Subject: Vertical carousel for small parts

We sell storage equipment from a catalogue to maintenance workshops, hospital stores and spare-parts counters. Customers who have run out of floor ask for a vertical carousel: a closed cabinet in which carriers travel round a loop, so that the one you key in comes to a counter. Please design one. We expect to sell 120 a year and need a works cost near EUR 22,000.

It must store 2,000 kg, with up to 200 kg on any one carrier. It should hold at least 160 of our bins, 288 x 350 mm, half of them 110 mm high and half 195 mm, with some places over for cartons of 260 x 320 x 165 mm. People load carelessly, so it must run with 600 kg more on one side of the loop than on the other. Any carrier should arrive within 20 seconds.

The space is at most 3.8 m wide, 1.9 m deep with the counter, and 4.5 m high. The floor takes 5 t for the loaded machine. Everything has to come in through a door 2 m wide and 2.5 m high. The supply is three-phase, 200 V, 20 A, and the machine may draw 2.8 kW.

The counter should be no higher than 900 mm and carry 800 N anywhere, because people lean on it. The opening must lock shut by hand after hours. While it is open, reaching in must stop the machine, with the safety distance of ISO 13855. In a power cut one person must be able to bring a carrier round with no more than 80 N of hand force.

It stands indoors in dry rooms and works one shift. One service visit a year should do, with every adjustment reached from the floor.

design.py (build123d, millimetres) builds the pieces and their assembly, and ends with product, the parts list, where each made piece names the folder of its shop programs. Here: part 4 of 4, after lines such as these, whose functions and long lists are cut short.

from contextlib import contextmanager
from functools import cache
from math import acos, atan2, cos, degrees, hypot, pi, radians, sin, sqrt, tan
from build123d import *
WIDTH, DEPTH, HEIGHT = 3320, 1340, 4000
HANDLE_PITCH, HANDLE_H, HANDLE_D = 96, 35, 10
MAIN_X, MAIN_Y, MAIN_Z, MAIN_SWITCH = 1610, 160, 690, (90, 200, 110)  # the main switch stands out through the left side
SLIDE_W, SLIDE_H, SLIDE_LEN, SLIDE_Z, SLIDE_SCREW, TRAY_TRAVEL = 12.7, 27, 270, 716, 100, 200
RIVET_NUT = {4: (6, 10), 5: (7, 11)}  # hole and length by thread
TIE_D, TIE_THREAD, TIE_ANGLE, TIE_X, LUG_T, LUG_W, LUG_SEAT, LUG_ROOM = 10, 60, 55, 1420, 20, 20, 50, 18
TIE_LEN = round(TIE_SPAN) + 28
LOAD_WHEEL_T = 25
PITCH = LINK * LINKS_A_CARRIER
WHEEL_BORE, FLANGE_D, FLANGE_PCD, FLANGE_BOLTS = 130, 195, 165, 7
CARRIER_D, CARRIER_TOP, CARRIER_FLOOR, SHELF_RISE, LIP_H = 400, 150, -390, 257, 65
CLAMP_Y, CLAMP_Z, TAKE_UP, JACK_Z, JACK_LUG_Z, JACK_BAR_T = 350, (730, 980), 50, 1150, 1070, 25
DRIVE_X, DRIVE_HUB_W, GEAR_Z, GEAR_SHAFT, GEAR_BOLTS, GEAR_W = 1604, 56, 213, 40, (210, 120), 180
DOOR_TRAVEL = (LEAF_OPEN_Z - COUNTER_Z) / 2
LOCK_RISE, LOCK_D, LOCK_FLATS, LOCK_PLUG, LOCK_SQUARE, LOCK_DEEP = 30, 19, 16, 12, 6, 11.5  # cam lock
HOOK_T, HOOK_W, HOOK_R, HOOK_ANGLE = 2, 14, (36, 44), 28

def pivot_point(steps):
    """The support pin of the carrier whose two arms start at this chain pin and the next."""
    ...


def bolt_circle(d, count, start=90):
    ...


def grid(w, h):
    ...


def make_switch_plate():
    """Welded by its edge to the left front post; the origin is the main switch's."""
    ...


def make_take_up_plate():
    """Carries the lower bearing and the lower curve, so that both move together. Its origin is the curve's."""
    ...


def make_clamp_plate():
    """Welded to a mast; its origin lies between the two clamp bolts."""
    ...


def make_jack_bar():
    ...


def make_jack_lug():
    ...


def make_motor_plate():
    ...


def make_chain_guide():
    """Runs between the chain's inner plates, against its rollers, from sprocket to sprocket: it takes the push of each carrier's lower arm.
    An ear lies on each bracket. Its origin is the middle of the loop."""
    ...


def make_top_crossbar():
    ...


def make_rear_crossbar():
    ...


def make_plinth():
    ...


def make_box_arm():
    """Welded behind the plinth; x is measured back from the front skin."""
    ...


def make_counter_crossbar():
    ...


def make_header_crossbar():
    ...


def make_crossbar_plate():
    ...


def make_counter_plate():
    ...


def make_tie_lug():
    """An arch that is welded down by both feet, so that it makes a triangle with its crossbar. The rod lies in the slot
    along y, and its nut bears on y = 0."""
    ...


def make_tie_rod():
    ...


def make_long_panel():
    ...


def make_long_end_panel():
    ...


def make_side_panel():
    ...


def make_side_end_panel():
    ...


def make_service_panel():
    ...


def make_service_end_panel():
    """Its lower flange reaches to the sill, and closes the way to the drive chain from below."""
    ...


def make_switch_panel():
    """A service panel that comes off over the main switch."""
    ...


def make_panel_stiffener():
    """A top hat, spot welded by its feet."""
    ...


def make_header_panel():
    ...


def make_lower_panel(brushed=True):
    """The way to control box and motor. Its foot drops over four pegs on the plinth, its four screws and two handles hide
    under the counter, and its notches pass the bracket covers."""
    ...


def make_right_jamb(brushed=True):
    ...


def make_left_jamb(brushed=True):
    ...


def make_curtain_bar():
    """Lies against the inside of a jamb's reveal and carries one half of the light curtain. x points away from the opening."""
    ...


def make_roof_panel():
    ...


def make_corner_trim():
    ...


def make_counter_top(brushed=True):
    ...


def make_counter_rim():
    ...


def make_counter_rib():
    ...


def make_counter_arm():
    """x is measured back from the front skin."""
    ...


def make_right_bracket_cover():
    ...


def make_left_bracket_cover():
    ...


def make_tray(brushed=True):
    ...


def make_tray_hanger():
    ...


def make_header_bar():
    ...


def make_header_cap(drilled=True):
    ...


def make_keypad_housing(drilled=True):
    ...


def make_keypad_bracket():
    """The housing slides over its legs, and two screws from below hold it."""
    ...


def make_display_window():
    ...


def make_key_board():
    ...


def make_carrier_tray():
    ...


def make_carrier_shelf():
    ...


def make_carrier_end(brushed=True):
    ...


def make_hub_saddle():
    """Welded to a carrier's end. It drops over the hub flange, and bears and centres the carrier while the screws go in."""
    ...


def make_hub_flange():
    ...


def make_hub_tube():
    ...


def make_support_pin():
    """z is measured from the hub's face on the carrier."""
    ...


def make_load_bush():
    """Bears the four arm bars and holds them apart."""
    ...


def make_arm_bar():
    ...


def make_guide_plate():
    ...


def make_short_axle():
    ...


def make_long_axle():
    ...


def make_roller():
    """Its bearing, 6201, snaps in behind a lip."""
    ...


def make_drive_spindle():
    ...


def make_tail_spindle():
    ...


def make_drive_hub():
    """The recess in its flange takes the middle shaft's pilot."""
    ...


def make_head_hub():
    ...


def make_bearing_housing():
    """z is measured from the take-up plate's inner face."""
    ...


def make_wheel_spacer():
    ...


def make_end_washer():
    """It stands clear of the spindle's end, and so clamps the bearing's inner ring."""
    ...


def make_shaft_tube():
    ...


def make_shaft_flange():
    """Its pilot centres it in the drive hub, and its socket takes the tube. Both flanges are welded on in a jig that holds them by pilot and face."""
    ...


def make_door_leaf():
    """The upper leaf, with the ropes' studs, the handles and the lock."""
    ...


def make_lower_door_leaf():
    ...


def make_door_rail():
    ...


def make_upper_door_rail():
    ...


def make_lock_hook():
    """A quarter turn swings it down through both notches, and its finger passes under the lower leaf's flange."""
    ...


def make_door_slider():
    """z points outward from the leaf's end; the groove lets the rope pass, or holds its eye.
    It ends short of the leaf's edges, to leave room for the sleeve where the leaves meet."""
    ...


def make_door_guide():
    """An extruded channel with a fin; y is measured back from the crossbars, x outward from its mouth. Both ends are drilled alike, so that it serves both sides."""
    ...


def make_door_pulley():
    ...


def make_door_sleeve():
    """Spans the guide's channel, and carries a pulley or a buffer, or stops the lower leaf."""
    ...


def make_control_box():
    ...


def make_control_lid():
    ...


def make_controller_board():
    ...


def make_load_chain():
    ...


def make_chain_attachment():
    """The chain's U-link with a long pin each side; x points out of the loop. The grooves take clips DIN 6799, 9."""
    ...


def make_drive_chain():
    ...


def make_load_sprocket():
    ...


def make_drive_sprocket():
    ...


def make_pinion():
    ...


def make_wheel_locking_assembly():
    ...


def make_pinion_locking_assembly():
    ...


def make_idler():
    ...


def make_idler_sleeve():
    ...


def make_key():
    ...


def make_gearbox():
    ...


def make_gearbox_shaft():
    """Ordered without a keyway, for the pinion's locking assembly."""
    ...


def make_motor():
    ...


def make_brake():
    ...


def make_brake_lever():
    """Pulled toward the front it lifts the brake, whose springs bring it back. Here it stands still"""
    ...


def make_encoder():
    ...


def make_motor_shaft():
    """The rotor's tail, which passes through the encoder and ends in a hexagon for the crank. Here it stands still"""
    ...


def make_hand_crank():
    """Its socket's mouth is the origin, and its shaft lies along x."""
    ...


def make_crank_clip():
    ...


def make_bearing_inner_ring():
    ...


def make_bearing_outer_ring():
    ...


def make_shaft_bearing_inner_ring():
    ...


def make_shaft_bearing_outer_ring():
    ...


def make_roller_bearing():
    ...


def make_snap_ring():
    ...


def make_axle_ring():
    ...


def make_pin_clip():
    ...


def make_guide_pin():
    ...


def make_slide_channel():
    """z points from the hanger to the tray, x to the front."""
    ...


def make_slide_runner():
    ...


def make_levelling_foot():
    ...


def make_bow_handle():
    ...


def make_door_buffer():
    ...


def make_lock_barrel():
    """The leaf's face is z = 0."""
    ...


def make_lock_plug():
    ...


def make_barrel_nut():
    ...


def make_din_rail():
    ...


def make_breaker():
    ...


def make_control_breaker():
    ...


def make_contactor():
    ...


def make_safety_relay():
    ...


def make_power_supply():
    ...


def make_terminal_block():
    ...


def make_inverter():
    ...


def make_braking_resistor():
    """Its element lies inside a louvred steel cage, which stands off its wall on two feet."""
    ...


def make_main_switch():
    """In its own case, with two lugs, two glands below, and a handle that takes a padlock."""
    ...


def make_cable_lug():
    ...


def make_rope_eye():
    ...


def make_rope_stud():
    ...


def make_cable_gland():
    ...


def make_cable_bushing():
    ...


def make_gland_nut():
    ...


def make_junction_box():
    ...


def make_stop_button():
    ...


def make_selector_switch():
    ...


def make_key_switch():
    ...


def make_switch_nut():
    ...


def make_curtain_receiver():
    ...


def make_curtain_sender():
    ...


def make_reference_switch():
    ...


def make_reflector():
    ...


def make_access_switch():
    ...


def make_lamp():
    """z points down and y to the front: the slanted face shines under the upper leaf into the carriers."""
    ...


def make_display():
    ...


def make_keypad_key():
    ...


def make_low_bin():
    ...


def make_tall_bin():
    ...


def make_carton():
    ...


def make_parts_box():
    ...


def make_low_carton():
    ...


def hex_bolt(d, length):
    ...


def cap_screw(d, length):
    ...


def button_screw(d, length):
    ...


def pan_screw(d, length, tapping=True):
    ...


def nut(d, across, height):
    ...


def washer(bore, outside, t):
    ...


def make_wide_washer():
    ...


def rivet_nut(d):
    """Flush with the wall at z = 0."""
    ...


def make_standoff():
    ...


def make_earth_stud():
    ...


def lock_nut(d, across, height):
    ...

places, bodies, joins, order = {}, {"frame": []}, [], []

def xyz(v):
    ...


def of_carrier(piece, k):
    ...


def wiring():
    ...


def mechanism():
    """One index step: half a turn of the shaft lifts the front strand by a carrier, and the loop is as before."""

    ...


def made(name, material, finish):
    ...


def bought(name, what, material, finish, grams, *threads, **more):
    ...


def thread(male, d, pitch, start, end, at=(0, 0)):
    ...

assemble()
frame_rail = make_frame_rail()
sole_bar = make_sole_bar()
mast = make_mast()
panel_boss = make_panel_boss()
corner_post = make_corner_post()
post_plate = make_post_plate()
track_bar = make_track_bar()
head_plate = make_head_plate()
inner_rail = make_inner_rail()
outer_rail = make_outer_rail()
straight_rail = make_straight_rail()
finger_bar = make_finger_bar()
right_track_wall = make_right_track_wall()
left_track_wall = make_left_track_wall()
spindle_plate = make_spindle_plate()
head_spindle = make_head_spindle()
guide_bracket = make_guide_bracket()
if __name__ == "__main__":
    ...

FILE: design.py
    clamp_plate = make_clamp_plate()
    jack_bar = make_jack_bar()
    motor_plate = make_motor_plate()
    levelling_foot = make_levelling_foot()
    take_up_plate = make_take_up_plate()
    jack_lug = make_jack_lug()
    nut_m16 = nut(16, 24, 14.8)
    bearing_housing = make_bearing_housing()
    bolt_m10x20 = hex_bolt(10, 20)
    shaft_bearing_inner_ring = make_shaft_bearing_inner_ring()
    shaft_bearing_outer_ring = make_shaft_bearing_outer_ring()
    snap_ring = make_snap_ring()
    idler_sleeve = make_idler_sleeve()
    idler = make_idler()
    bolt_m20x100 = hex_bolt(20, 100)
    washer_m20 = washer(21, 37, 3)
    lock_nut_m20 = lock_nut(20, 30, 24)
    washer_m16 = washer(17, 30, 3)
    bolt_m16x40 = hex_bolt(16, 40)
    bolt_m16x150 = hex_bolt(16, 150)
    support_pin = make_support_pin()
    guide_plate = make_guide_plate()
    short_axle = make_short_axle()
    long_axle = make_long_axle()
    roller = make_roller()
    roller_bearing = make_roller_bearing()
    axle_ring = make_axle_ring()
    arm_bar = make_arm_bar()
    load_bush = make_load_bush()
    head_hub = make_head_hub()
    bearing_inner_ring = make_bearing_inner_ring()
    bearing_outer_ring = make_bearing_outer_ring()
    load_sprocket = make_load_sprocket()
    bolt_m12x40 = hex_bolt(12, 40)
    end_washer_piece = make_end_washer()
    bolt_m12x30 = hex_bolt(12, 30)
    drive_spindle = make_drive_spindle()
    key = make_key()
    drive_hub = make_drive_hub()
    wheel_spacer = make_wheel_spacer()
    load_chain = make_load_chain()
    chain_attachment = make_chain_attachment()
    pin_clip = make_pin_clip()
    hub_flange = make_hub_flange()
    hub_tube = make_hub_tube()
    bolt_m8x50 = hex_bolt(8, 50)
    lock_nut_m8 = lock_nut(8, 13, 9.2)
    chain_guide = make_chain_guide()
    wide_washer = make_wide_washer()
    bolt_m8x40 = hex_bolt(8, 40)
    guide_pin = make_guide_pin()
    switch_plate = make_switch_plate()
    tail_spindle = make_tail_spindle()
    shaft_tube = make_shaft_tube()
    shaft_flange = make_shaft_flange()
    bolt_m12x70 = hex_bolt(12, 70)
    plinth = make_plinth()
    crossbar_plate = make_crossbar_plate()
    box_arm = make_box_arm()
    rivet_nut_m4 = rivet_nut(4)
    cap_screw_m10x16 = cap_screw(10, 16)
    top_crossbar = make_top_crossbar()
    rivet_nut_m5 = rivet_nut(5)
    rear_crossbar = make_rear_crossbar()
    tie_lug = make_tie_lug()
    cable_bushing = make_cable_bushing()
    tie_rod = make_tie_rod()
    nut_m10 = nut(10, 16, 8.4)
    gearbox = make_gearbox()
    motor = make_motor()
    brake = make_brake()
    brake_lever = make_brake_lever()
    encoder = make_encoder()
    motor_shaft = make_motor_shaft()
    gearbox_shaft = make_gearbox_shaft()
    pinion = make_pinion()
    pinion_locking_assembly = make_pinion_locking_assembly()
    drive_sprocket = make_drive_sprocket()
    wheel_locking_assembly = make_wheel_locking_assembly()
    drive_chain = make_drive_chain()
    carrier_tray = make_carrier_tray()
    carrier_shelf = make_carrier_shelf()
    carrier_end = make_carrier_end()
    hub_saddle = make_hub_saddle()
    button_screw_m8x12 = button_screw(8, 12)
    low_bin = make_low_bin()
    low_carton = make_low_carton()
    tall_bin = make_tall_bin()
    parts_box = make_parts_box()
    carton = make_carton()
    reflector = make_reflector()
    counter_crossbar = make_counter_crossbar()
    counter_plate = make_counter_plate()
    counter_arm = make_counter_arm()
    counter_rib = make_counter_rib()
    counter_top = make_counter_top()
    counter_rim = make_counter_rim()
    tray_hanger = make_tray_hanger()
    slide_channel = make_slide_channel()
    slide_runner = make_slide_runner()
    button_screw_m4x6 = button_screw(4, 6)
    tray = make_tray()
    door_leaf = make_door_leaf()
    upper_door_rail = make_upper_door_rail()
    door_slider = make_door_slider()
    button_screw_m4x12 = button_screw(4, 12)
    rope_stud = make_rope_stud()
    nut_m3 = nut(3, 5.5, 2.4)
    bow_handle = make_bow_handle()
    button_screw_m4x8 = button_screw(4, 8)
    lock_barrel = make_lock_barrel()
    lock_plug = make_lock_plug()
    barrel_nut = make_barrel_nut()
    lock_hook = make_lock_hook()
    washer_m4 = washer(4.3, 9, 0.8)
    lower_door_leaf = make_lower_door_leaf()
    door_rail = make_door_rail()
    rope_eye = make_rope_eye()
    button_screw_m4x25 = button_screw(4, 25)
    lock_nut_m4 = lock_nut(4, 7, 5)
    door_guide = make_door_guide()
    door_buffer = make_door_buffer()
    door_sleeve = make_door_sleeve()
    door_pulley = make_door_pulley()
    button_screw_m6x40 = button_screw(6, 40)
    lock_nut_m6 = lock_nut(6, 10, 7)
    button_screw_m5x12 = button_screw(5, 12)
    right_jamb = make_right_jamb()
    curtain_bar = make_curtain_bar()
    curtain_receiver = make_curtain_receiver()
    button_screw_m4x10 = button_screw(4, 10)
    stop_button = make_stop_button()
    selector_switch = make_selector_switch()
    key_switch = make_key_switch()
    switch_nut = make_switch_nut()
    button_screw_m5x6 = button_screw(5, 6)
    left_jamb = make_left_jamb()
    curtain_sender = make_curtain_sender()
    keypad_housing = make_keypad_housing()
    display_window = make_display_window()
    display = make_display()
    key_board = make_key_board()
    keypad_key = make_keypad_key()
    tapping_screw_2_9x9_5 = pan_screw(2.9, 9.5)
    header_bar = make_header_bar()
    header_cap = make_header_cap()
    tapping_screw_2_9x13 = pan_screw(2.9, 13)
    keypad_bracket = make_keypad_bracket()
    tapping_screw_4_2x9_5 = pan_screw(4.2, 9.5)
    header_crossbar = make_header_crossbar()
    header_panel = make_header_panel()
    panel_stiffener = make_panel_stiffener()
    pan_screw_m3x8 = pan_screw(3, 8, tapping=False)
    lamp = make_lamp()
    control_box = make_control_box()
    standoff = make_standoff()
    earth_stud = make_earth_stud()
    nut_m5 = nut(5, 8, 4.7)
    controller_board = make_controller_board()
    din_rail = make_din_rail()
    breaker = make_breaker()
    control_breaker = make_control_breaker()
    power_supply = make_power_supply()
    terminal_block = make_terminal_block()
    safety_relay = make_safety_relay()
    contactor = make_contactor()
    inverter = make_inverter()
    tapping_screw_4_2x13 = pan_screw(4.2, 13)
    cable_gland = make_cable_gland()
    gland_nut = make_gland_nut()
    cable_lug = make_cable_lug()
    bolt_m6x10 = hex_bolt(6, 10)
    control_lid = make_control_lid()
    access_switch = make_access_switch()
    junction_box = make_junction_box()
    reference_switch = make_reference_switch()
    thin_nut_m12x1 = nut(12, 18, 6)
    braking_resistor = make_braking_resistor()
    button_screw_m5x8 = button_screw(5, 8)
    main_switch = make_main_switch()
    button_screw_m5x10 = button_screw(5, 10)
    crank_clip = make_crank_clip()
    hand_crank = make_hand_crank()
    side_panel = make_side_panel()
    side_end_panel = make_side_end_panel()
    long_end_panel = make_long_end_panel()
    long_panel = make_long_panel()
    right_bracket_cover = make_right_bracket_cover()
    left_bracket_cover = make_left_bracket_cover()
    roof_panel = make_roof_panel()
    corner_trim = make_corner_trim()
    bolt_m6x20 = hex_bolt(6, 20)
    service_end_panel = make_service_end_panel()
    panel_screw = button_screw(5, 10)
    service_panel = make_service_panel()
    switch_panel = make_switch_panel()
    cap_screw_m4x8 = cap_screw(4, 8)
    lower_panel = make_lower_panel()
    assembly = Compound(children=[
        *[at * frame_rail for at in places["Frame rail"]],  # Frame rail
        *[at * sole_bar for at in places["Sole bar"]],  # Sole bar
        *[at * mast for at in places["Mast"]],  # Mast
        *[at * panel_boss for at in places["Panel boss"]],  # Panel boss
        *[at * corner_post for at in places["Corner post"]],  # Corner post
        *[at * post_plate for at in places["Post plate"]],  # Post plate
        *[at * track_bar for at in places["Track bar"]],  # Track bar
        *[at * head_plate for at in places["Head plate"]],  # Head plate
        *[at * inner_rail for at in places["Inner rail"]],  # Inner rail
        *[at * outer_rail for at in places["Outer rail"]],  # Outer rail
        *[at * straight_rail for at in places["Straight rail"]],  # Straight rail
        *[at * finger_bar for at in places["Finger bar"]],  # Finger bar
        *[at * right_track_wall for at in places["Right track wall"]],  # Right track wall
        *[at * left_track_wall for at in places["Left track wall"]],  # Left track wall
        *[at * spindle_plate for at in places["Spindle plate"]],  # Spindle plate
        *[at * head_spindle for at in places["Head spindle"]],  # Head spindle
        *[at * guide_bracket for at in places["Guide bracket"]],  # Guide bracket
        *[at * clamp_plate for at in places["Clamp plate"]],  # Clamp plate
        *[at * jack_bar for at in places["Jack bar"]],  # Jack bar
        *[at * motor_plate for at in places["Motor plate"]],  # Motor plate
        *[at * levelling_foot for at in places["Levelling foot"]],  # Levelling foot
        *[at * take_up_plate for at in places["Take-up plate"]],  # Take-up plate
        *[at * jack_lug for at in places["Jack lug"]],  # Jack lug
        *[at * nut_m16 for at in places["Nut M16"]],  # Nut M16
        *[at * bearing_housing for at in places["Bearing housing"]],  # Bearing housing
        *[at * bolt_m10x20 for at in places["Bolt M10x20"]],  # Bolt M10x20
        *[at * shaft_bearing_inner_ring for at in places["Shaft bearing inner ring"]],  # Shaft bearing inner ring
        *[at * shaft_bearing_outer_ring for at in places["Shaft bearing outer ring"]],  # Shaft bearing outer ring
        *[at * snap_ring for at in places["Snap ring"]],  # Snap ring
        *[at * idler_sleeve for at in places["Idler sleeve"]],  # Idler sleeve
        *[at * idler for at in places["Idler"]],  # Idler
        *[at * bolt_m20x100 for at in places["Bolt M20x100"]],  # Bolt M20x100
        *[at * washer_m20 for at in places["Washer M20"]],  # Washer M20
        *[at * lock_nut_m20 for at in places["Lock nut M20"]],  # Lock nut M20
        *[at * washer_m16 for at in places["Washer M16"]],  # Washer M16
        *[at * bolt_m16x40 for at in places["Bolt M16x40"]],  # Bolt M16x40
        *[at * bolt_m16x150 for at in places["Bolt M16x150"]],  # Bolt M16x150
        *[at * support_pin for at in places["Support pin"]],  # Support pin
        *[at * guide_plate for at in places["Guide plate"]],  # Guide plate
        *[at * short_axle for at in places["Short axle"]],  # Short axle
        *[at * long_axle for at in places["Long axle"]],  # Long axle
        *[at * roller for at in places["Roller"]],  # Roller
        *[at * roller_bearing for at in places["Roller bearing"]],  # Roller bearing
        *[at * axle_ring for at in places["Axle ring"]],  # Axle ring
        *[at * arm_bar for at in places["Arm bar"]],  # Arm bar
        *[at * load_bush for at in places["Load bush"]],  # Load bush
        *[at * head_hub for at in places["Head hub"]],  # Head hub
        *[at * bearing_inner_ring for at in places["Bearing inner ring"]],  # Bearing inner ring
        *[at * bearing_outer_ring for at in places["Bearing outer ring"]],  # Bearing outer ring
        *[at * load_sprocket for at in places["Load sprocket"]],  # Load sprocket
        *[at * bolt_m12x40 for at in places["Bolt M12x40"]],  # Bolt M12x40
        *[at * end_washer_piece for at in places["End washer"]],  # End washer
        *[at * bolt_m12x30 for at in places["Bolt M12x30"]],  # Bolt M12x30
        *[at * drive_spindle for at in places["Drive spindle"]],  # Drive spindle
        *[at * key for at in places["Key"]],  # Key
        *[at * drive_hub for at in places["Drive hub"]],  # Drive hub
        *[at * wheel_spacer for at in places["Wheel spacer"]],  # Wheel spacer
        *[at * load_chain for at in places["Load chain"]],  # Load chain
        *[at * chain_attachment for at in places["Chain attachment"]],  # Chain attachment
        *[at * pin_clip for at in places["Pin clip"]],  # Pin clip
        *[at * hub_flange for at in places["Hub flange"]],  # Hub flange
        *[at * hub_tube for at in places["Hub tube"]],  # Hub tube
        *[at * bolt_m8x50 for at in places["Bolt M8x50"]],  # Bolt M8x50
        *[at * lock_nut_m8 for at in places["Lock nut M8"]],  # Lock nut M8
        *[at * chain_guide for at in places["Chain guide"]],  # Chain guide
        *[at * wide_washer for at in places["Wide washer"]],  # Wide washer
        *[at * bolt_m8x40 for at in places["Bolt M8x40"]],  # Bolt M8x40
        *[at * guide_pin for at in places["Guide pin"]],  # Guide pin
        *[at * switch_plate for at in places["Switch plate"]],  # Switch plate
        *[at * tail_spindle for at in places["Tail spindle"]],  # Tail spindle
        *[at * shaft_tube for at in places["Shaft tube"]],  # Shaft tube
        *[at * shaft_flange for at in places["Shaft flange"]],  # Shaft flange
        *[at * bolt_m12x70 for at in places["Bolt M12x70"]],  # Bolt M12x70
        *[at * plinth for at in places["Plinth"]],  # Plinth
        *[at * crossbar_plate for at in places["Crossbar plate"]],  # Crossbar plate
        *[at * box_arm for at in places["Box arm"]],  # Box arm
        *[at * rivet_nut_m4 for at in places["Rivet nut M4"]],  # Rivet nut M4
        *[at * cap_screw_m10x16 for at in places["Cap screw M10x16"]],  # Cap screw M10x16
        *[at * top_crossbar for at in places["Top crossbar"]],  # Top crossbar
        *[at * rivet_nut_m5 for at in places["Rivet nut M5"]],  # Rivet nut M5
        *[at * rear_crossbar for at in places["Rear crossbar"]],  # Rear crossbar
        *[at * tie_lug for at in places["Tie lug"]],  # Tie lug
        *[at * cable_bushing for at in places["Cable bushing"]],  # Cable bushing
        *[at * tie_rod for at in places["Tie rod"]],  # Tie rod
        *[at * nut_m10 for at in places["Nut M10"]],  # Nut M10
        *[at * gearbox for at in places["Gearbox"]],  # Gearbox
        *[at * motor for at in places["Motor"]],  # Motor
        *[at * brake for at in places["Brake"]],  # Brake
        *[at * brake_lever for at in places["Brake lever"]],  # Brake lever
        *[at * encoder for at in places["Encoder"]],  # Encoder
        *[at * motor_shaft for at in places["Motor shaft"]],  # Motor shaft
        *[at * gearbox_shaft for at in places["Gearbox shaft"]],  # Gearbox shaft
        *[at * pinion for at in places["Pinion"]],  # Pinion
        *[at * pinion_locking_assembly for at in places["Pinion locking assembly"]],  # Pinion locking assembly
        *[at * drive_sprocket for at in places["Drive sprocket"]],  # Drive sprocket
        *[at * wheel_locking_assembly for at in places["Wheel locking assembly"]],  # Wheel locking assembly
        *[at * drive_chain for at in places["Drive chain"]],  # Drive chain
        *[at * carrier_tray for at in places["Carrier tray"]],  # Carrier tray
        *[at * carrier_shelf for at in places["Carrier shelf"]],  # Carrier shelf
        *[at * carrier_end for at in places["Carrier end"]],  # Carrier end
        *[at * hub_saddle for at in places["Hub saddle"]],  # Hub saddle
        *[at * button_screw_m8x12 for at in places["Button screw M8x12"]],  # Button screw M8x12
        *[at * low_bin for at in places["Low bin"]],  # Low bin
        *[at * low_carton for at in places["Low carton"]],  # Low carton
        *[at * tall_bin for at in places["Tall bin"]],  # Tall bin
        *[at * parts_box for at in places["Parts box"]],  # Parts box
        *[at * carton for at in places["Carton"]],  # Carton
        *[at * reflector for at in places["Reflector"]],  # Reflector
        *[at * counter_crossbar for at in places["Counter crossbar"]],  # Counter crossbar
        *[at * counter_plate for at in places["Counter plate"]],  # Counter plate
        *[at * counter_arm for at in places["Counter arm"]],  # Counter arm
        *[at * counter_rib for at in places["Counter rib"]],  # Counter rib
        *[at * counter_top for at in places["Counter top"]],  # Counter top
        *[at * counter_rim for at in places["Counter rim"]],  # Counter rim
        *[at * tray_hanger for at in places["Tray hanger"]],  # Tray hanger
        *[at * slide_channel for at in places["Slide channel"]],  # Slide channel
        *[at * slide_runner for at in places["Slide runner"]],  # Slide runner
        *[at * button_screw_m4x6 for at in places["Button screw M4x6"]],  # Button screw M4x6
        *[at * tray for at in places["Tray"]],  # Tray
        *[at * door_leaf for at in places["Door leaf"]],  # Door leaf
        *[at * upper_door_rail for at in places["Upper door rail"]],  # Upper door rail
        *[at * door_slider for at in places["Door slider"]],  # Door slider
        *[at * button_screw_m4x12 for at in places["Button screw M4x12"]],  # Button screw M4x12
        *[at * rope_stud for at in places["Rope stud"]],  # Rope stud
        *[at * nut_m3 for at in places["Nut M3"]],  # Nut M3
        *[at * bow_handle for at in places["Bow handle"]],  # Bow handle
        *[at * button_screw_m4x8 for at in places["Button screw M4x8"]],  # Button screw M4x8
        *[at * lock_barrel for at in places["Lock barrel"]],  # Lock barrel
        *[at * lock_plug for at in places["Lock plug"]],  # Lock plug
        *[at * barrel_nut for at in places["Barrel nut"]],  # Barrel nut
        *[at * lock_hook for at in places["Lock hook"]],  # Lock hook
        *[at * washer_m4 for at in places["Washer M4"]],  # Washer M4
        *[at * lower_door_leaf for at in places["Lower door leaf"]],  # Lower door leaf
        *[at * door_rail for at in places["Door rail"]],  # Door rail
        *[at * rope_eye for at in places["Rope eye"]],  # Rope eye
        *[at * button_screw_m4x25 for at in places["Button screw M4x25"]],  # Button screw M4x25
        *[at * lock_nut_m4 for at in places["Lock nut M4"]],  # Lock nut M4
        *[at * door_guide for at in places["Door guide"]],  # Door guide
        *[at * door_buffer for at in places["Door buffer"]],  # Door buffer
        *[at * door_sleeve for at in places["Door sleeve"]],  # Door sleeve
        *[at * door_pulley for at in places["Door pulley"]],  # Door pulley
        *[at * button_screw_m6x40 for at in places["Button screw M6x40"]],  # Button screw M6x40
        *[at * lock_nut_m6 for at in places["Lock nut M6"]],  # Lock nut M6
        *[at * button_screw_m5x12 for at in places["Button screw M5x12"]],  # Button screw M5x12
        *[at * right_jamb for at in places["Right jamb"]],  # Right jamb
        *[at * curtain_bar for at in places["Curtain bar"]],  # Curtain bar
        *[at * curtain_receiver for at in places["Curtain receiver"]],  # Curtain receiver
        *[at * button_screw_m4x10 for at in places["Button screw M4x10"]],  # Button screw M4x10
        *[at * stop_button for at in places["Stop button"]],  # Stop button
        *[at * selector_switch for at in places["Selector switch"]],  # Selector switch
        *[at * key_switch for at in places["Key switch"]],  # Key switch
        *[at * switch_nut for at in places["Switch nut"]],  # Switch nut
        *[at * button_screw_m5x6 for at in places["Button screw M5x6"]],  # Button screw M5x6
        *[at * left_jamb for at in places["Left jamb"]],  # Left jamb
        *[at * curtain_sender for at in places["Curtain sender"]],  # Curtain sender
        *[at * keypad_housing for at in places["Keypad housing"]],  # Keypad housing
        *[at * display_window for at in places["Display window"]],  # Display window
        *[at * display for at in places["Display"]],  # Display
        *[at * key_board for at in places["Key board"]],  # Key board
        *[at * keypad_key for at in places["Keypad key"]],  # Keypad key
        *[at * tapping_screw_2_9x9_5 for at in places["Tapping screw 2.9x9.5"]],  # Tapping screw 2.9x9.5
        *[at * header_bar for at in places["Header bar"]],  # Header bar
        *[at * header_cap for at in places["Header cap"]],  # Header cap
        *[at * tapping_screw_2_9x13 for at in places["Tapping screw 2.9x13"]],  # Tapping screw 2.9x13
        *[at * keypad_bracket for at in places["Keypad bracket"]],  # Keypad bracket
        *[at * tapping_screw_4_2x9_5 for at in places["Tapping screw 4.2x9.5"]],  # Tapping screw 4.2x9.5
        *[at * header_crossbar for at in places["Header crossbar"]],  # Header crossbar
        *[at * header_panel for at in places["Header panel"]],  # Header panel
        *[at * panel_stiffener for at in places["Panel stiffener"]],  # Panel stiffener
        *[at * pan_screw_m3x8 for at in places["Pan screw M3x8"]],  # Pan screw M3x8
        *[at * lamp for at in places["Lamp"]],  # Lamp
        *[at * control_box for at in places["Control box"]],  # Control box
        *[at * standoff for at in places["Standoff"]],  # Standoff
        *[at * earth_stud for at in places["Earth stud"]],  # Earth stud
        *[at * nut_m5 for at in places["Nut M5"]],  # Nut M5
        *[at * controller_board for at in places["Controller board"]],  # Controller board
        *[at * din_rail for at in places["DIN rail"]],  # DIN rail
        *[at * breaker for at in places["Breaker"]],  # Breaker
        *[at * control_breaker for at in places["Control breaker"]],  # Control breaker
        *[at * power_supply for at in places["Power supply"]],  # Power supply
        *[at * terminal_block for at in places["Terminal block"]],  # Terminal block
        *[at * safety_relay for at in places["Safety relay"]],  # Safety relay
        *[at * contactor for at in places["Contactor"]],  # Contactor
        *[at * inverter for at in places["Inverter"]],  # Inverter
        *[at * tapping_screw_4_2x13 for at in places["Tapping screw 4.2x13"]],  # Tapping screw 4.2x13
        *[at * cable_gland for at in places["Cable gland"]],  # Cable gland
        *[at * gland_nut for at in places["Gland nut"]],  # Gland nut
        *[at * cable_lug for at in places["Cable lug"]],  # Cable lug
        *[at * bolt_m6x10 for at in places["Bolt M6x10"]],  # Bolt M6x10
        *[at * control_lid for at in places["Control lid"]],  # Control lid
        *[at * access_switch for at in places["Access switch"]],  # Access switch
        *[at * junction_box for at in places["Junction box"]],  # Junction box
        *[at * reference_switch for at in places["Reference switch"]],  # Reference switch
        *[at * thin_nut_m12x1 for at in places["Thin nut M12x1"]],  # Thin nut M12x1
        *[at * braking_resistor for at in places["Braking resistor"]],  # Braking resistor
        *[at * button_screw_m5x8 for at in places["Button screw M5x8"]],  # Button screw M5x8
        *[at * main_switch for at in places["Main switch"]],  # Main switch
        *[at * button_screw_m5x10 for at in places["Button screw M5x10"]],  # Button screw M5x10
        *[at * crank_clip for at in places["Crank clip"]],  # Crank clip
        *[at * hand_crank for at in places["Hand crank"]],  # Hand crank
        *[at * side_panel for at in places["Side panel"]],  # Side panel
        *[at * side_end_panel for at in places["Side end panel"]],  # Side end panel
        *[at * long_end_panel for at in places["Long end panel"]],  # Long end panel
        *[at * long_panel for at in places["Long panel"]],  # Long panel
        *[at * right_bracket_cover for at in places["Right bracket cover"]],  # Right bracket cover
        *[at * left_bracket_cover for at in places["Left bracket cover"]],  # Left bracket cover
        *[at * roof_panel for at in places["Roof panel"]],  # Roof panel
        *[at * corner_trim for at in places["Corner trim"]],  # Corner trim
        *[at * bolt_m6x20 for at in places["Bolt M6x20"]],  # Bolt M6x20
        *[at * service_end_panel for at in places["Service end panel"]],  # Service end panel
        *[at * panel_screw for at in places["Panel screw"]],  # Panel screw
        *[at * service_panel for at in places["Service panel"]],  # Service panel
        *[at * switch_panel for at in places["Switch panel"]],  # Switch panel
        *[at * cap_screw_m4x8 for at in places["Cap screw M4x8"]],  # Cap screw M4x8
        *[at * lower_panel for at in places["Lower panel"]],  # Lower panel
    ])

    STEEL, SHEET, ALUMINIUM = "mild steel S235", "steel DC01", "aluminium 6063-T6"
    WHITE, GREY, BRONZE, FRAME = "#f3f1ec paint", "#b4b2ab paint", "#857a72 paint", "#5d6670 paint"
    GEARMOTOR = "helical-bevel gear motor 2.2 kW 200 V 58:1, with 28 Nm spring brake, hand release, hexagon for a crank, and 100-pulse 24 V hollow-shaft encoder"
    CHAIN = "roller chain 120 (24A-1), 160 links, with a U-link and long pins at every 16th"
    IDLER, SLIDE, BEARING = "idler sprocket 16A-2, 12 teeth, on its bearing sleeve", "ball-bearing drawer slide 27 x 270 with hold-in detent", "ball bearing 6310-2RS C3"
    SHAFT_BEARING, LOCK = "sealed spherical roller bearing BS2-2212-2RS, 60 x 110 x 34", "cam lock 19 mm, quarter turn, key free at both ends"
    CURTAIN = "safety light curtain, type 4, 14 mm resolution, field 600 high, range 5 m, 10 ms, 24 V, two OSSD outputs"
    pieces = {}
    for material, finish, names in (
        (STEEL, FRAME, ["Frame rail", "Sole bar", "Mast", "Corner post", "Post plate", "Track bar", "Head plate", "Inner rail", "Outer rail", "Straight rail", "Spindle plate", "Head spindle", "Guide bracket", "Clamp plate", "Jack bar", "Motor plate",
                        "Header crossbar", "Top crossbar", "Rear crossbar", "Tie lug", "Tie rod", "Take-up plate", "Jack lug", "Shaft tube", "Shaft flange", "Panel boss", "Finger bar", "Switch plate",
                        "Right track wall", "Left track wall", "Chain guide"]),
        (STEEL, GREY, ["Plinth", "Box arm", "Crossbar plate", "Counter plate", "Counter crossbar", "Counter arm", "Counter rib", "Counter rim", "Tray hanger"]),
        (STEEL, "zinc steel", ["Arm bar", "Guide plate", "Hub flange", "Hub tube", "End washer", "Short axle", "Long axle", "Door sleeve", "Keypad bracket", "Lock hook"]),
        ("structural steel S355", "zinc steel", ["Support pin"]),
        ("steel C45", "blackened steel", ["Bearing housing", "Head hub", "Drive hub", "Wheel spacer"]),
        ("alloy steel 42CrMo4", "blackened steel", ["Drive spindle", "Tail spindle"]),
        (SHEET, WHITE, ["Long panel", "Long end panel", "Side panel", "Side end panel", "Header panel", "Lower panel", "Right jamb", "Left jamb", "Roof panel", "Carrier tray", "Carrier shelf", "Door leaf",
                        "Lower door leaf", "Service panel", "Service end panel", "Switch panel", "Panel stiffener"]),
        (STEEL, WHITE, ["Carrier end", "Hub saddle", "Door rail", "Upper door rail"]),
        (SHEET, "#e4eadf paint", ["Counter top"]),
        (SHEET, "#55565a paint", ["Tray"]),
        (SHEET, GREY, ["Control box", "Control lid"]),
        (ALUMINIUM, BRONZE, ["Corner trim", "Header bar"]),
        (ALUMINIUM, "aluminium", ["Door guide", "Curtain bar"]),
        ("phosphor bronze", "bronze", ["Load bush"]),
        ("acetal (POM)", "white plastic", ["Roller", "Door pulley", "Door slider"]),
        ("ABS", "#b4b2ab plastic", ["Right bracket cover", "Left bracket cover"]),
        ("ABS", "#9a918a plastic", ["Header cap"]),
        ("ABS", "#dcdad6 plastic", ["Keypad housing"]),
        ("acrylic", "#1d2622 plastic", ["Display window"]),
        ("FR4", "green plastic", ["Key board", "Controller board"]),
    ):
        for name in names:
            pieces |= made(name, material, finish)
    pieces["Jack bar"]["threads"] = [thread(False, 16, 2, 0, JACK_BAR_T)]
    pieces["Tie rod"]["threads"] = [thread(True, 10, 1.5, 0, TIE_THREAD), thread(True, 10, 1.5, TIE_LEN, TIE_LEN - TIE_THREAD)]
    standards = {"Bolt": "ISO4017", "Cap screw": "ISO4762", "Button screw": "ISO7380", "Pan screw": "ISO7045", "Tapping screw": "TAPPING", "Nut": "ISO4032", "Thin nut": "ISO4035", "Lock nut": "ISO10511", "Washer": "ISO7089"}
    for name in places:
        kind, _, size = name.rpartition(" ")
        if kind in standards:
            pieces[name] = {"bought": f"{standards[kind]} {size}"}
    slide_holes = [(k * SLIDE_SCREW, 0) for k in (-1, 1)]
    for piece in (
        {"Pin clip": {"bought": "DIN6799 9"}, "Roller bearing": {"bought": "BEARING 6201"}, "Standoff": {"bought": "STANDOFF M3x10"}, "Earth stud": {"bought": "STUD M5x12"}, "Panel screw": {"bought": "ISO7380 M5x10", "finish": WHITE}},
        bought("Load chain", CHAIN, "steel", "blackened steel", 34000),
        bought("Chain attachment", CHAIN, "steel", "blackened steel", 240),
        bought("Load sprocket", "plate sprocket 24A-1, 32 teeth, hardened, bored and tapped to order", "steel", "blackened steel", 19000, *[thread(False, 12, 1.75, -LOAD_WHEEL_T / 2, LOAD_WHEEL_T / 2, at) for at in bolt_circle(FLANGE_PCD, FLANGE_BOLTS)]),
        bought("Drive chain", "duplex roller chain 80-2 (16A-2), 82 links", "steel", "blackened steel", 10800),
        bought("Drive sprocket", "duplex sprocket 16A-2, 42 teeth, bored 90 H8 and drilled to order", "steel", "blackened steel", 28000),
        bought("Pinion", "duplex sprocket 16A-2, 15 teeth, hardened, bored 65 H8", "steel", "blackened steel", 2500),
        bought("Wheel locking assembly", "self-centring locking assembly (shaft clamp) 60 x 90, 4500 Nm", "steel", "steel", 1400),
        bought("Pinion locking assembly", "self-centring locking assembly (shaft clamp) 40 x 65, 1700 Nm", "steel", "steel", 720),
        bought("Idler", IDLER, "steel", "blackened steel", 1650),
        bought("Idler sleeve", IDLER, "steel", "zinc steel", 360),
        bought("Key", "parallel key DIN 6885 A 20 x 12 x 80", "steel", "steel", 142),
        bought("Gearbox", GEARMOTOR, "cast iron", "#3f5f86 paint", 34000, *[thread(False, 12, 1.75, 0, -26, at) for at in grid(*GEAR_BOLTS)]),
        bought("Gearbox shaft", GEARMOTOR, "steel", "steel", 2200),
        bought("Motor", GEARMOTOR, "aluminium", "#3f5f86 paint", 22000),
        bought("Brake", GEARMOTOR, "steel", "#3f5f86 paint", 7000),
        bought("Encoder", GEARMOTOR, "aluminium", "black paint", 300),
        bought("Brake lever", GEARMOTOR, "steel", "black paint", 150),
        bought("Motor shaft", GEARMOTOR, "steel", "steel", 160),
        bought("Hand crank", "hand crank, radius 125, with 17 mm hexagon socket", "steel", "zinc steel", 650),
        bought("Crank clip", "spring tool clip for 14 mm", "spring steel", "zinc steel", 6, flexible=True),
        bought("Shaft bearing inner ring", SHAFT_BEARING, "steel", "steel", 480),
        bought("Shaft bearing outer ring", SHAFT_BEARING, "steel", "steel", 820),
        bought("Bearing inner ring", BEARING, "steel", "steel", 330),
        bought("Bearing outer ring", BEARING, "steel", "steel", 750),
        bought("Snap ring", "retaining ring DIN 472 110 x 4", "spring steel", "blackened steel", 65),
        bought("Axle ring", "retaining ring DIN 471 12 x 1", "spring steel", "blackened steel", 0.6, flexible=True),
        bought("Slide channel", SLIDE, "steel", "zinc steel", 160, *[thread(False, 4, 0.7, 0, 3.2, at) for at in slide_holes]),
        bought("Slide runner", SLIDE, "steel", "zinc steel", 130, *[thread(False, 4, 0.7, SLIDE_W, SLIDE_W - 6, at) for at in slide_holes]),
        bought("Levelling foot", "levelling foot M16 x 80 dia with anchor tab, 25 kN", "steel", "zinc steel", 650, thread(True, 16, 2, 70, 22)),
        bought("DIN rail", "top-hat rail IEC 60715 35 x 7.5", "steel", "zinc steel", 140),
        bought("Main switch", "enclosed main switch, 3 poles 32 A, lockable off, with earth terminal and two M20 glands", "PC", "dark grey plastic", 750),
        bought("Breaker", "circuit breaker, 3 poles, 20 A", "PA6", "white plastic", 350),
        bought("Control breaker", "circuit breaker, 2 poles, 3 A", "PA6", "white plastic", 230),
        bought("Braking resistor", "braking resistor 70 ohm 300 W (1.2 kW for 20 s in 120), in a steel cage, with thermal switch", "steel", "zinc steel", 1400),
        bought("Cable lug", "crimped ring lug M6 for 6 mm2", "copper", "tin", 3),
        bought("Rope stud", "swaged threaded stud M3 for 2 mm wire rope", "steel", "steel", 3, thread(True, 3, 0.5, -12, 8)),
        bought("Rope eye", "swaged eye for 2 mm wire rope", "steel", "steel", 2),
        bought("Bow handle", "bow handle, 96 centres, 35 high, tapped M4", "aluminium", "aluminium", 30, *[thread(False, 4, 0.7, 0, 10, (k * HANDLE_PITCH / 2, 0)) for k in (-1, 1)]),
        bought("Door buffer", "rubber bush 10 x 24 x 20", "rubber", "black rubber", 9),
        bought("Lock barrel", LOCK, "zinc", "chrome", 18, thread(True, LOCK_D, 1, 0, 0.2 - LOCK_DEEP)),
        bought("Lock plug", LOCK, "brass", "nickel", 12, thread(False, 4, 0.7, 0.1 - LOCK_DEEP - HOOK_T, 7 - LOCK_DEEP - HOOK_T)),
        bought("Barrel nut", "cam lock nut M19 x 1", "steel", "zinc steel", 4, thread(False, LOCK_D, 1, 0, 3.5)),
        *(bought(f"Rivet nut M{d}", f"blind rivet nut M{d}, thin head", "steel", "zinc steel", 0.4 * d, thread(False, d, pitch, 0, -RIVET_NUT[d][1])) for d, pitch in ((4, 0.7), (5, 0.8))),
        bought("Power supply", "rail power supply 200 V to 24 V 2.5 A 60 W", "PC", "grey plastic", 310),
        bought("Terminal block", "double-level rail terminal block, 20 ways", "PA6", "grey plastic", 160),
        bought("Safety relay", "two-channel safety relay 24 V, for contacts or OSSD outputs, manual or automatic start, 3 safety contacts and 1 signal contact", "PA6", "yellow plastic", 200),
        bought("Contactor", "contactor 3 poles 18 A, coil 24 V", "PA6", "dark grey plastic", 350),
        bought("Inverter", "frequency inverter 200 V 2.2 kW 11 A with fan, brake chopper, motor overload trip and two-channel safe torque off", "ABS", "dark grey plastic", 1500),
        bought("Cable gland", "cable gland M20 x 1.5", "PA6", "grey plastic", 10, thread(True, 20, 1.5, 0, -12)),
        bought("Cable bushing", "push-in cable bushing for a 16 mm hole, bore 13", "PA6", "black plastic", 1),
        bought("Wide washer", "washer ISO 7093, 8.4 x 24 x 2", "steel", "zinc steel", 6),
        bought("Guide pin", "slotted spring pin ISO 8752, 6 x 24", "spring steel", "blackened steel", 3.2),
        bought("Gland nut", "gland lock nut M20 x 1.5", "PA6", "grey plastic", 2, thread(False, 20, 1.5, 0, 6)),
        bought("Junction box", "passive junction box, 4 x M12, each pin on a core of its own", "PA6", "black plastic", 190),
        bought("Stop button", "emergency stop button 22 mm, two break contacts", "PA6", "#c0281e plastic", 55, thread(True, 22, 1, 0, -16)),
        bought("Selector switch", "selector switch 22 mm, up / off / down", "PA6", "light grey plastic", 45, thread(True, 22, 1, 0, -16)),
        bought("Key switch", "key switch 22 mm, off / on / reset", "zinc", "#4a4d3c paint", 70, thread(True, 22, 1, 0, -16)),
        bought("Switch nut", "switch ring nut M22 x 1", "PA6", "black plastic", 2, thread(False, 22, 1, 0, 6)),
        bought("Curtain receiver", f"receiver of a {CURTAIN}", "aluminium", "#2b2b2e paint", 380),
        bought("Curtain sender", f"sender of a {CURTAIN}", "aluminium", "#2b2b2e paint", 380),
        bought("Reflector", "self-adhesive reflector, 20 dia", "acrylic", "#d9a441 plastic", 1.1),
        bought("Reference switch", "polarised retro-reflective photoelectric sensor M12, 24 V", "brass", "nickel", 22, thread(True, 12, 1, 0, -40)),
        bought("Access switch", "plunger safety switch, two break contacts", "PA6", "red plastic", 18),
        bought("Lamp", "LED corner light bar 24 V 12 W, 1000 long", "aluminium", "white plastic", 380),
        bought("Display", "LCD module 40 x 4 characters, 190 x 54, 5 V", "glass", "#26332c plastic", 130),
        bought("Keypad key", "tactile key switch 12 x 12 with cap", "ABS", "#6b6f78 plastic", 2),
        bought("Low bin", "parts bin 288 x 350 x 110", "PP", "white plastic", 460, prop=True),
        bought("Tall bin", "parts bin 288 x 350 x 195", "PP", "white plastic", 650, prop=True),
        bought("Carton", "carton of parts", "card", "#c98a3c paint", 2500, prop=True),
        bought("Low carton", "low carton of parts", "card", "#b5703a paint", 2000, prop=True),
        bought("Parts box", "box of parts", "card", "#2c2f3a paint", 2500, prop=True),
    ):
        pieces |= piece
    joints, loops, followers = mechanism()
    front_column = [(of_carrier("Carrier tray", k), pivot_point(k)) for k in range(3)]

    product = {
        "name": "Vertical carousel",
        "yearly": 120,
        "pieces": pieces,
        "bodies": bodies,
        "joins": joins,  # plain screws in parts that turn or travel go in with thread-locking compound
        "joints": joints,
        "loops": loops,
        "followers": followers,
        "couples": [
            {"follows": "pinion", "drive": "shaft", "between": ["Pinion-1", "Drive sprocket-1"], "belt": "Drive chain-1"},
            {"follows": "idler", "drive": "shaft", "between": ["Idler-1", "Drive sprocket-1"], "belt": "Drive chain-1", "crossed": True},
            {"follows": "right head wheel", "drive": "shaft", "ratio": 1, "between": ["Load sprocket-1", "Load sprocket-2"], "belt": "Load chain-1"},
            {"follows": "left head wheel", "drive": "shaft", "ratio": 1, "between": ["Load sprocket-3", "Load sprocket-4"], "belt": "Load chain-2"},
            {"follows": "front strand", "drive": "shaft", "ratio": PITCH / 180, "between": ["Load sprocket-2", "Chain attachment-2"], "belt": "Load chain-1"},
            {"follows": "rear strand", "drive": "shaft", "ratio": PITCH / 180, "between": ["Load sprocket-2", "Chain attachment-7"], "belt": "Load chain-1"},
            {"follows": "lower leaf", "drive": "upper leaf", "ratio": 1, "cable": True},
        ],
        "stops": [
            {"joint": "upper leaf", "at": 0, "between": ["Door leaf-1", "Door buffer-1"]},
            {"joint": "lower leaf", "at": 0, "between": ["Lower door leaf-1", "Door buffer-2"]},
            {"joint": "upper leaf", "at": DOOR_TRAVEL, "between": ["Door leaf-1", "Lower door leaf-1"]},
            {"joint": "tray", "at": 0, "between": ["Slide runner-1", "Slide channel-1"]},
            {"joint": "tray", "at": TRAY_TRAVEL, "between": ["Slide runner-1", "Slide channel-1"]},
        ],
        # 14.6 Nm x 58 x 2.8 x 0.91; the inverter gives 1.5 times that. The rated imbalance asks 1530 Nm with friction and ramp; the brake holds 4500.
        "drives": [{"joint": "shaft", "by": ["Gearbox-1", "Gearbox shaft-1"], "rated": 2150, "peak": 3200, "speed": 53, "brake": True}],
        "tools": [{"on": name, "at": xyz((0, p.X, p.Y + CARRIER_FLOOR)), "payload_kg": 200} for name, p in front_column],  # the rated imbalance

        # Mains, 3 x 200 V, 20 A: 12 mm cable to the main switch, and on to the breaker, its earth to the stud; two contactors in series, then the inverter.
        # Earth: from the stud to the inverter and motor, the power supply, and the frame.
        # Motor, 9 A, 14 A peak: inverter, 11 mm cable. Braking resistor, 1 kW for 17 s at most while the heavy side sinks: inverter, 7 mm cable.
        # Brake, 200 V 0.2 A: fed behind the two line contactors; the third contactor switches it on its DC side, 7 mm cable.
        # The inverter's brake relay lies in that contactor's coil circuit (4 mm), so the brake lifts only when the motor has torque.
        # 24 V 2.5 A from the power supply, behind the 3 A breaker: controller board, safety relays, contactor coils, light curtain, sensors, and the lamps (1 A, 6 mm cable).
        # Encoder and reference switch, 6 mm cables: inputs of the controller board. It gives the inverter its run and speed signals (4 mm).
        # Keypad and display, 5 V 0.3 A from the controller board: RS-485 in the 6 mm cable through the header crossbar.
        # Stop button, curtain receiver, selector and key switch: junction box, 9 mm cable of 20 cores, terminal block. Curtain sender and access switch: 6 mm cables.
        # Stop button and access switch, in series in each channel, open the first safety relay, which drops both line contactors, and with them the brake; the key resets it.
        # The resistor's thermal switch (6 mm cable) lies in the coil circuit of both line contactors.
        # The curtain's two outputs feed the second relay, which opens both safe-torque-off inputs (4 mm) and the brake contactor's coil; the loop stands within about 20 mm.
        # The inverter stays on the mains during a pick, and that relay closes again when the field is clear; the board, which reads both relays, then waits for a new call.
        # In a power cut: main switch off, lower panel off, crank on the motor's hexagon, brake lever pulled; 81 turns a carrier, 66 N at the rated imbalance.
        "cables": wiring(),
        "order": order,  # the feet are anchored to the floor as well, and the carriers go in as the loop is inched round
        "show": [
            {"light": True, "seconds": 0.5},
            {"move": {"shaft": 180}, "seconds": 3.4},
            {"move": {"tray": TRAY_TRAVEL}, "seconds": 0.6},
            {"move": {"tray": 0, "upper leaf": DOOR_TRAVEL}, "seconds": 0.9},
            {"move": {"door lock": 90}, "seconds": 0.3},
            {"move": {"door lock": 0}, "seconds": 0.3},
            {"move": {"upper leaf": 0}, "seconds": 0.8},
        ],
        "carries": [{"on": ["Counter top-1"], "newtons": 800}, *({"on": [of_carrier(piece, 0)], "newtons": 1000} for piece in ("Carrier tray", "Carrier shelf"))],
        "spec": {"grams": 2350000, "size": [WIDTH / 2 + MAIN_X + MAIN_SWITCH[2] + 25, None, None], "volts": 200, "watts": 2800},
    }
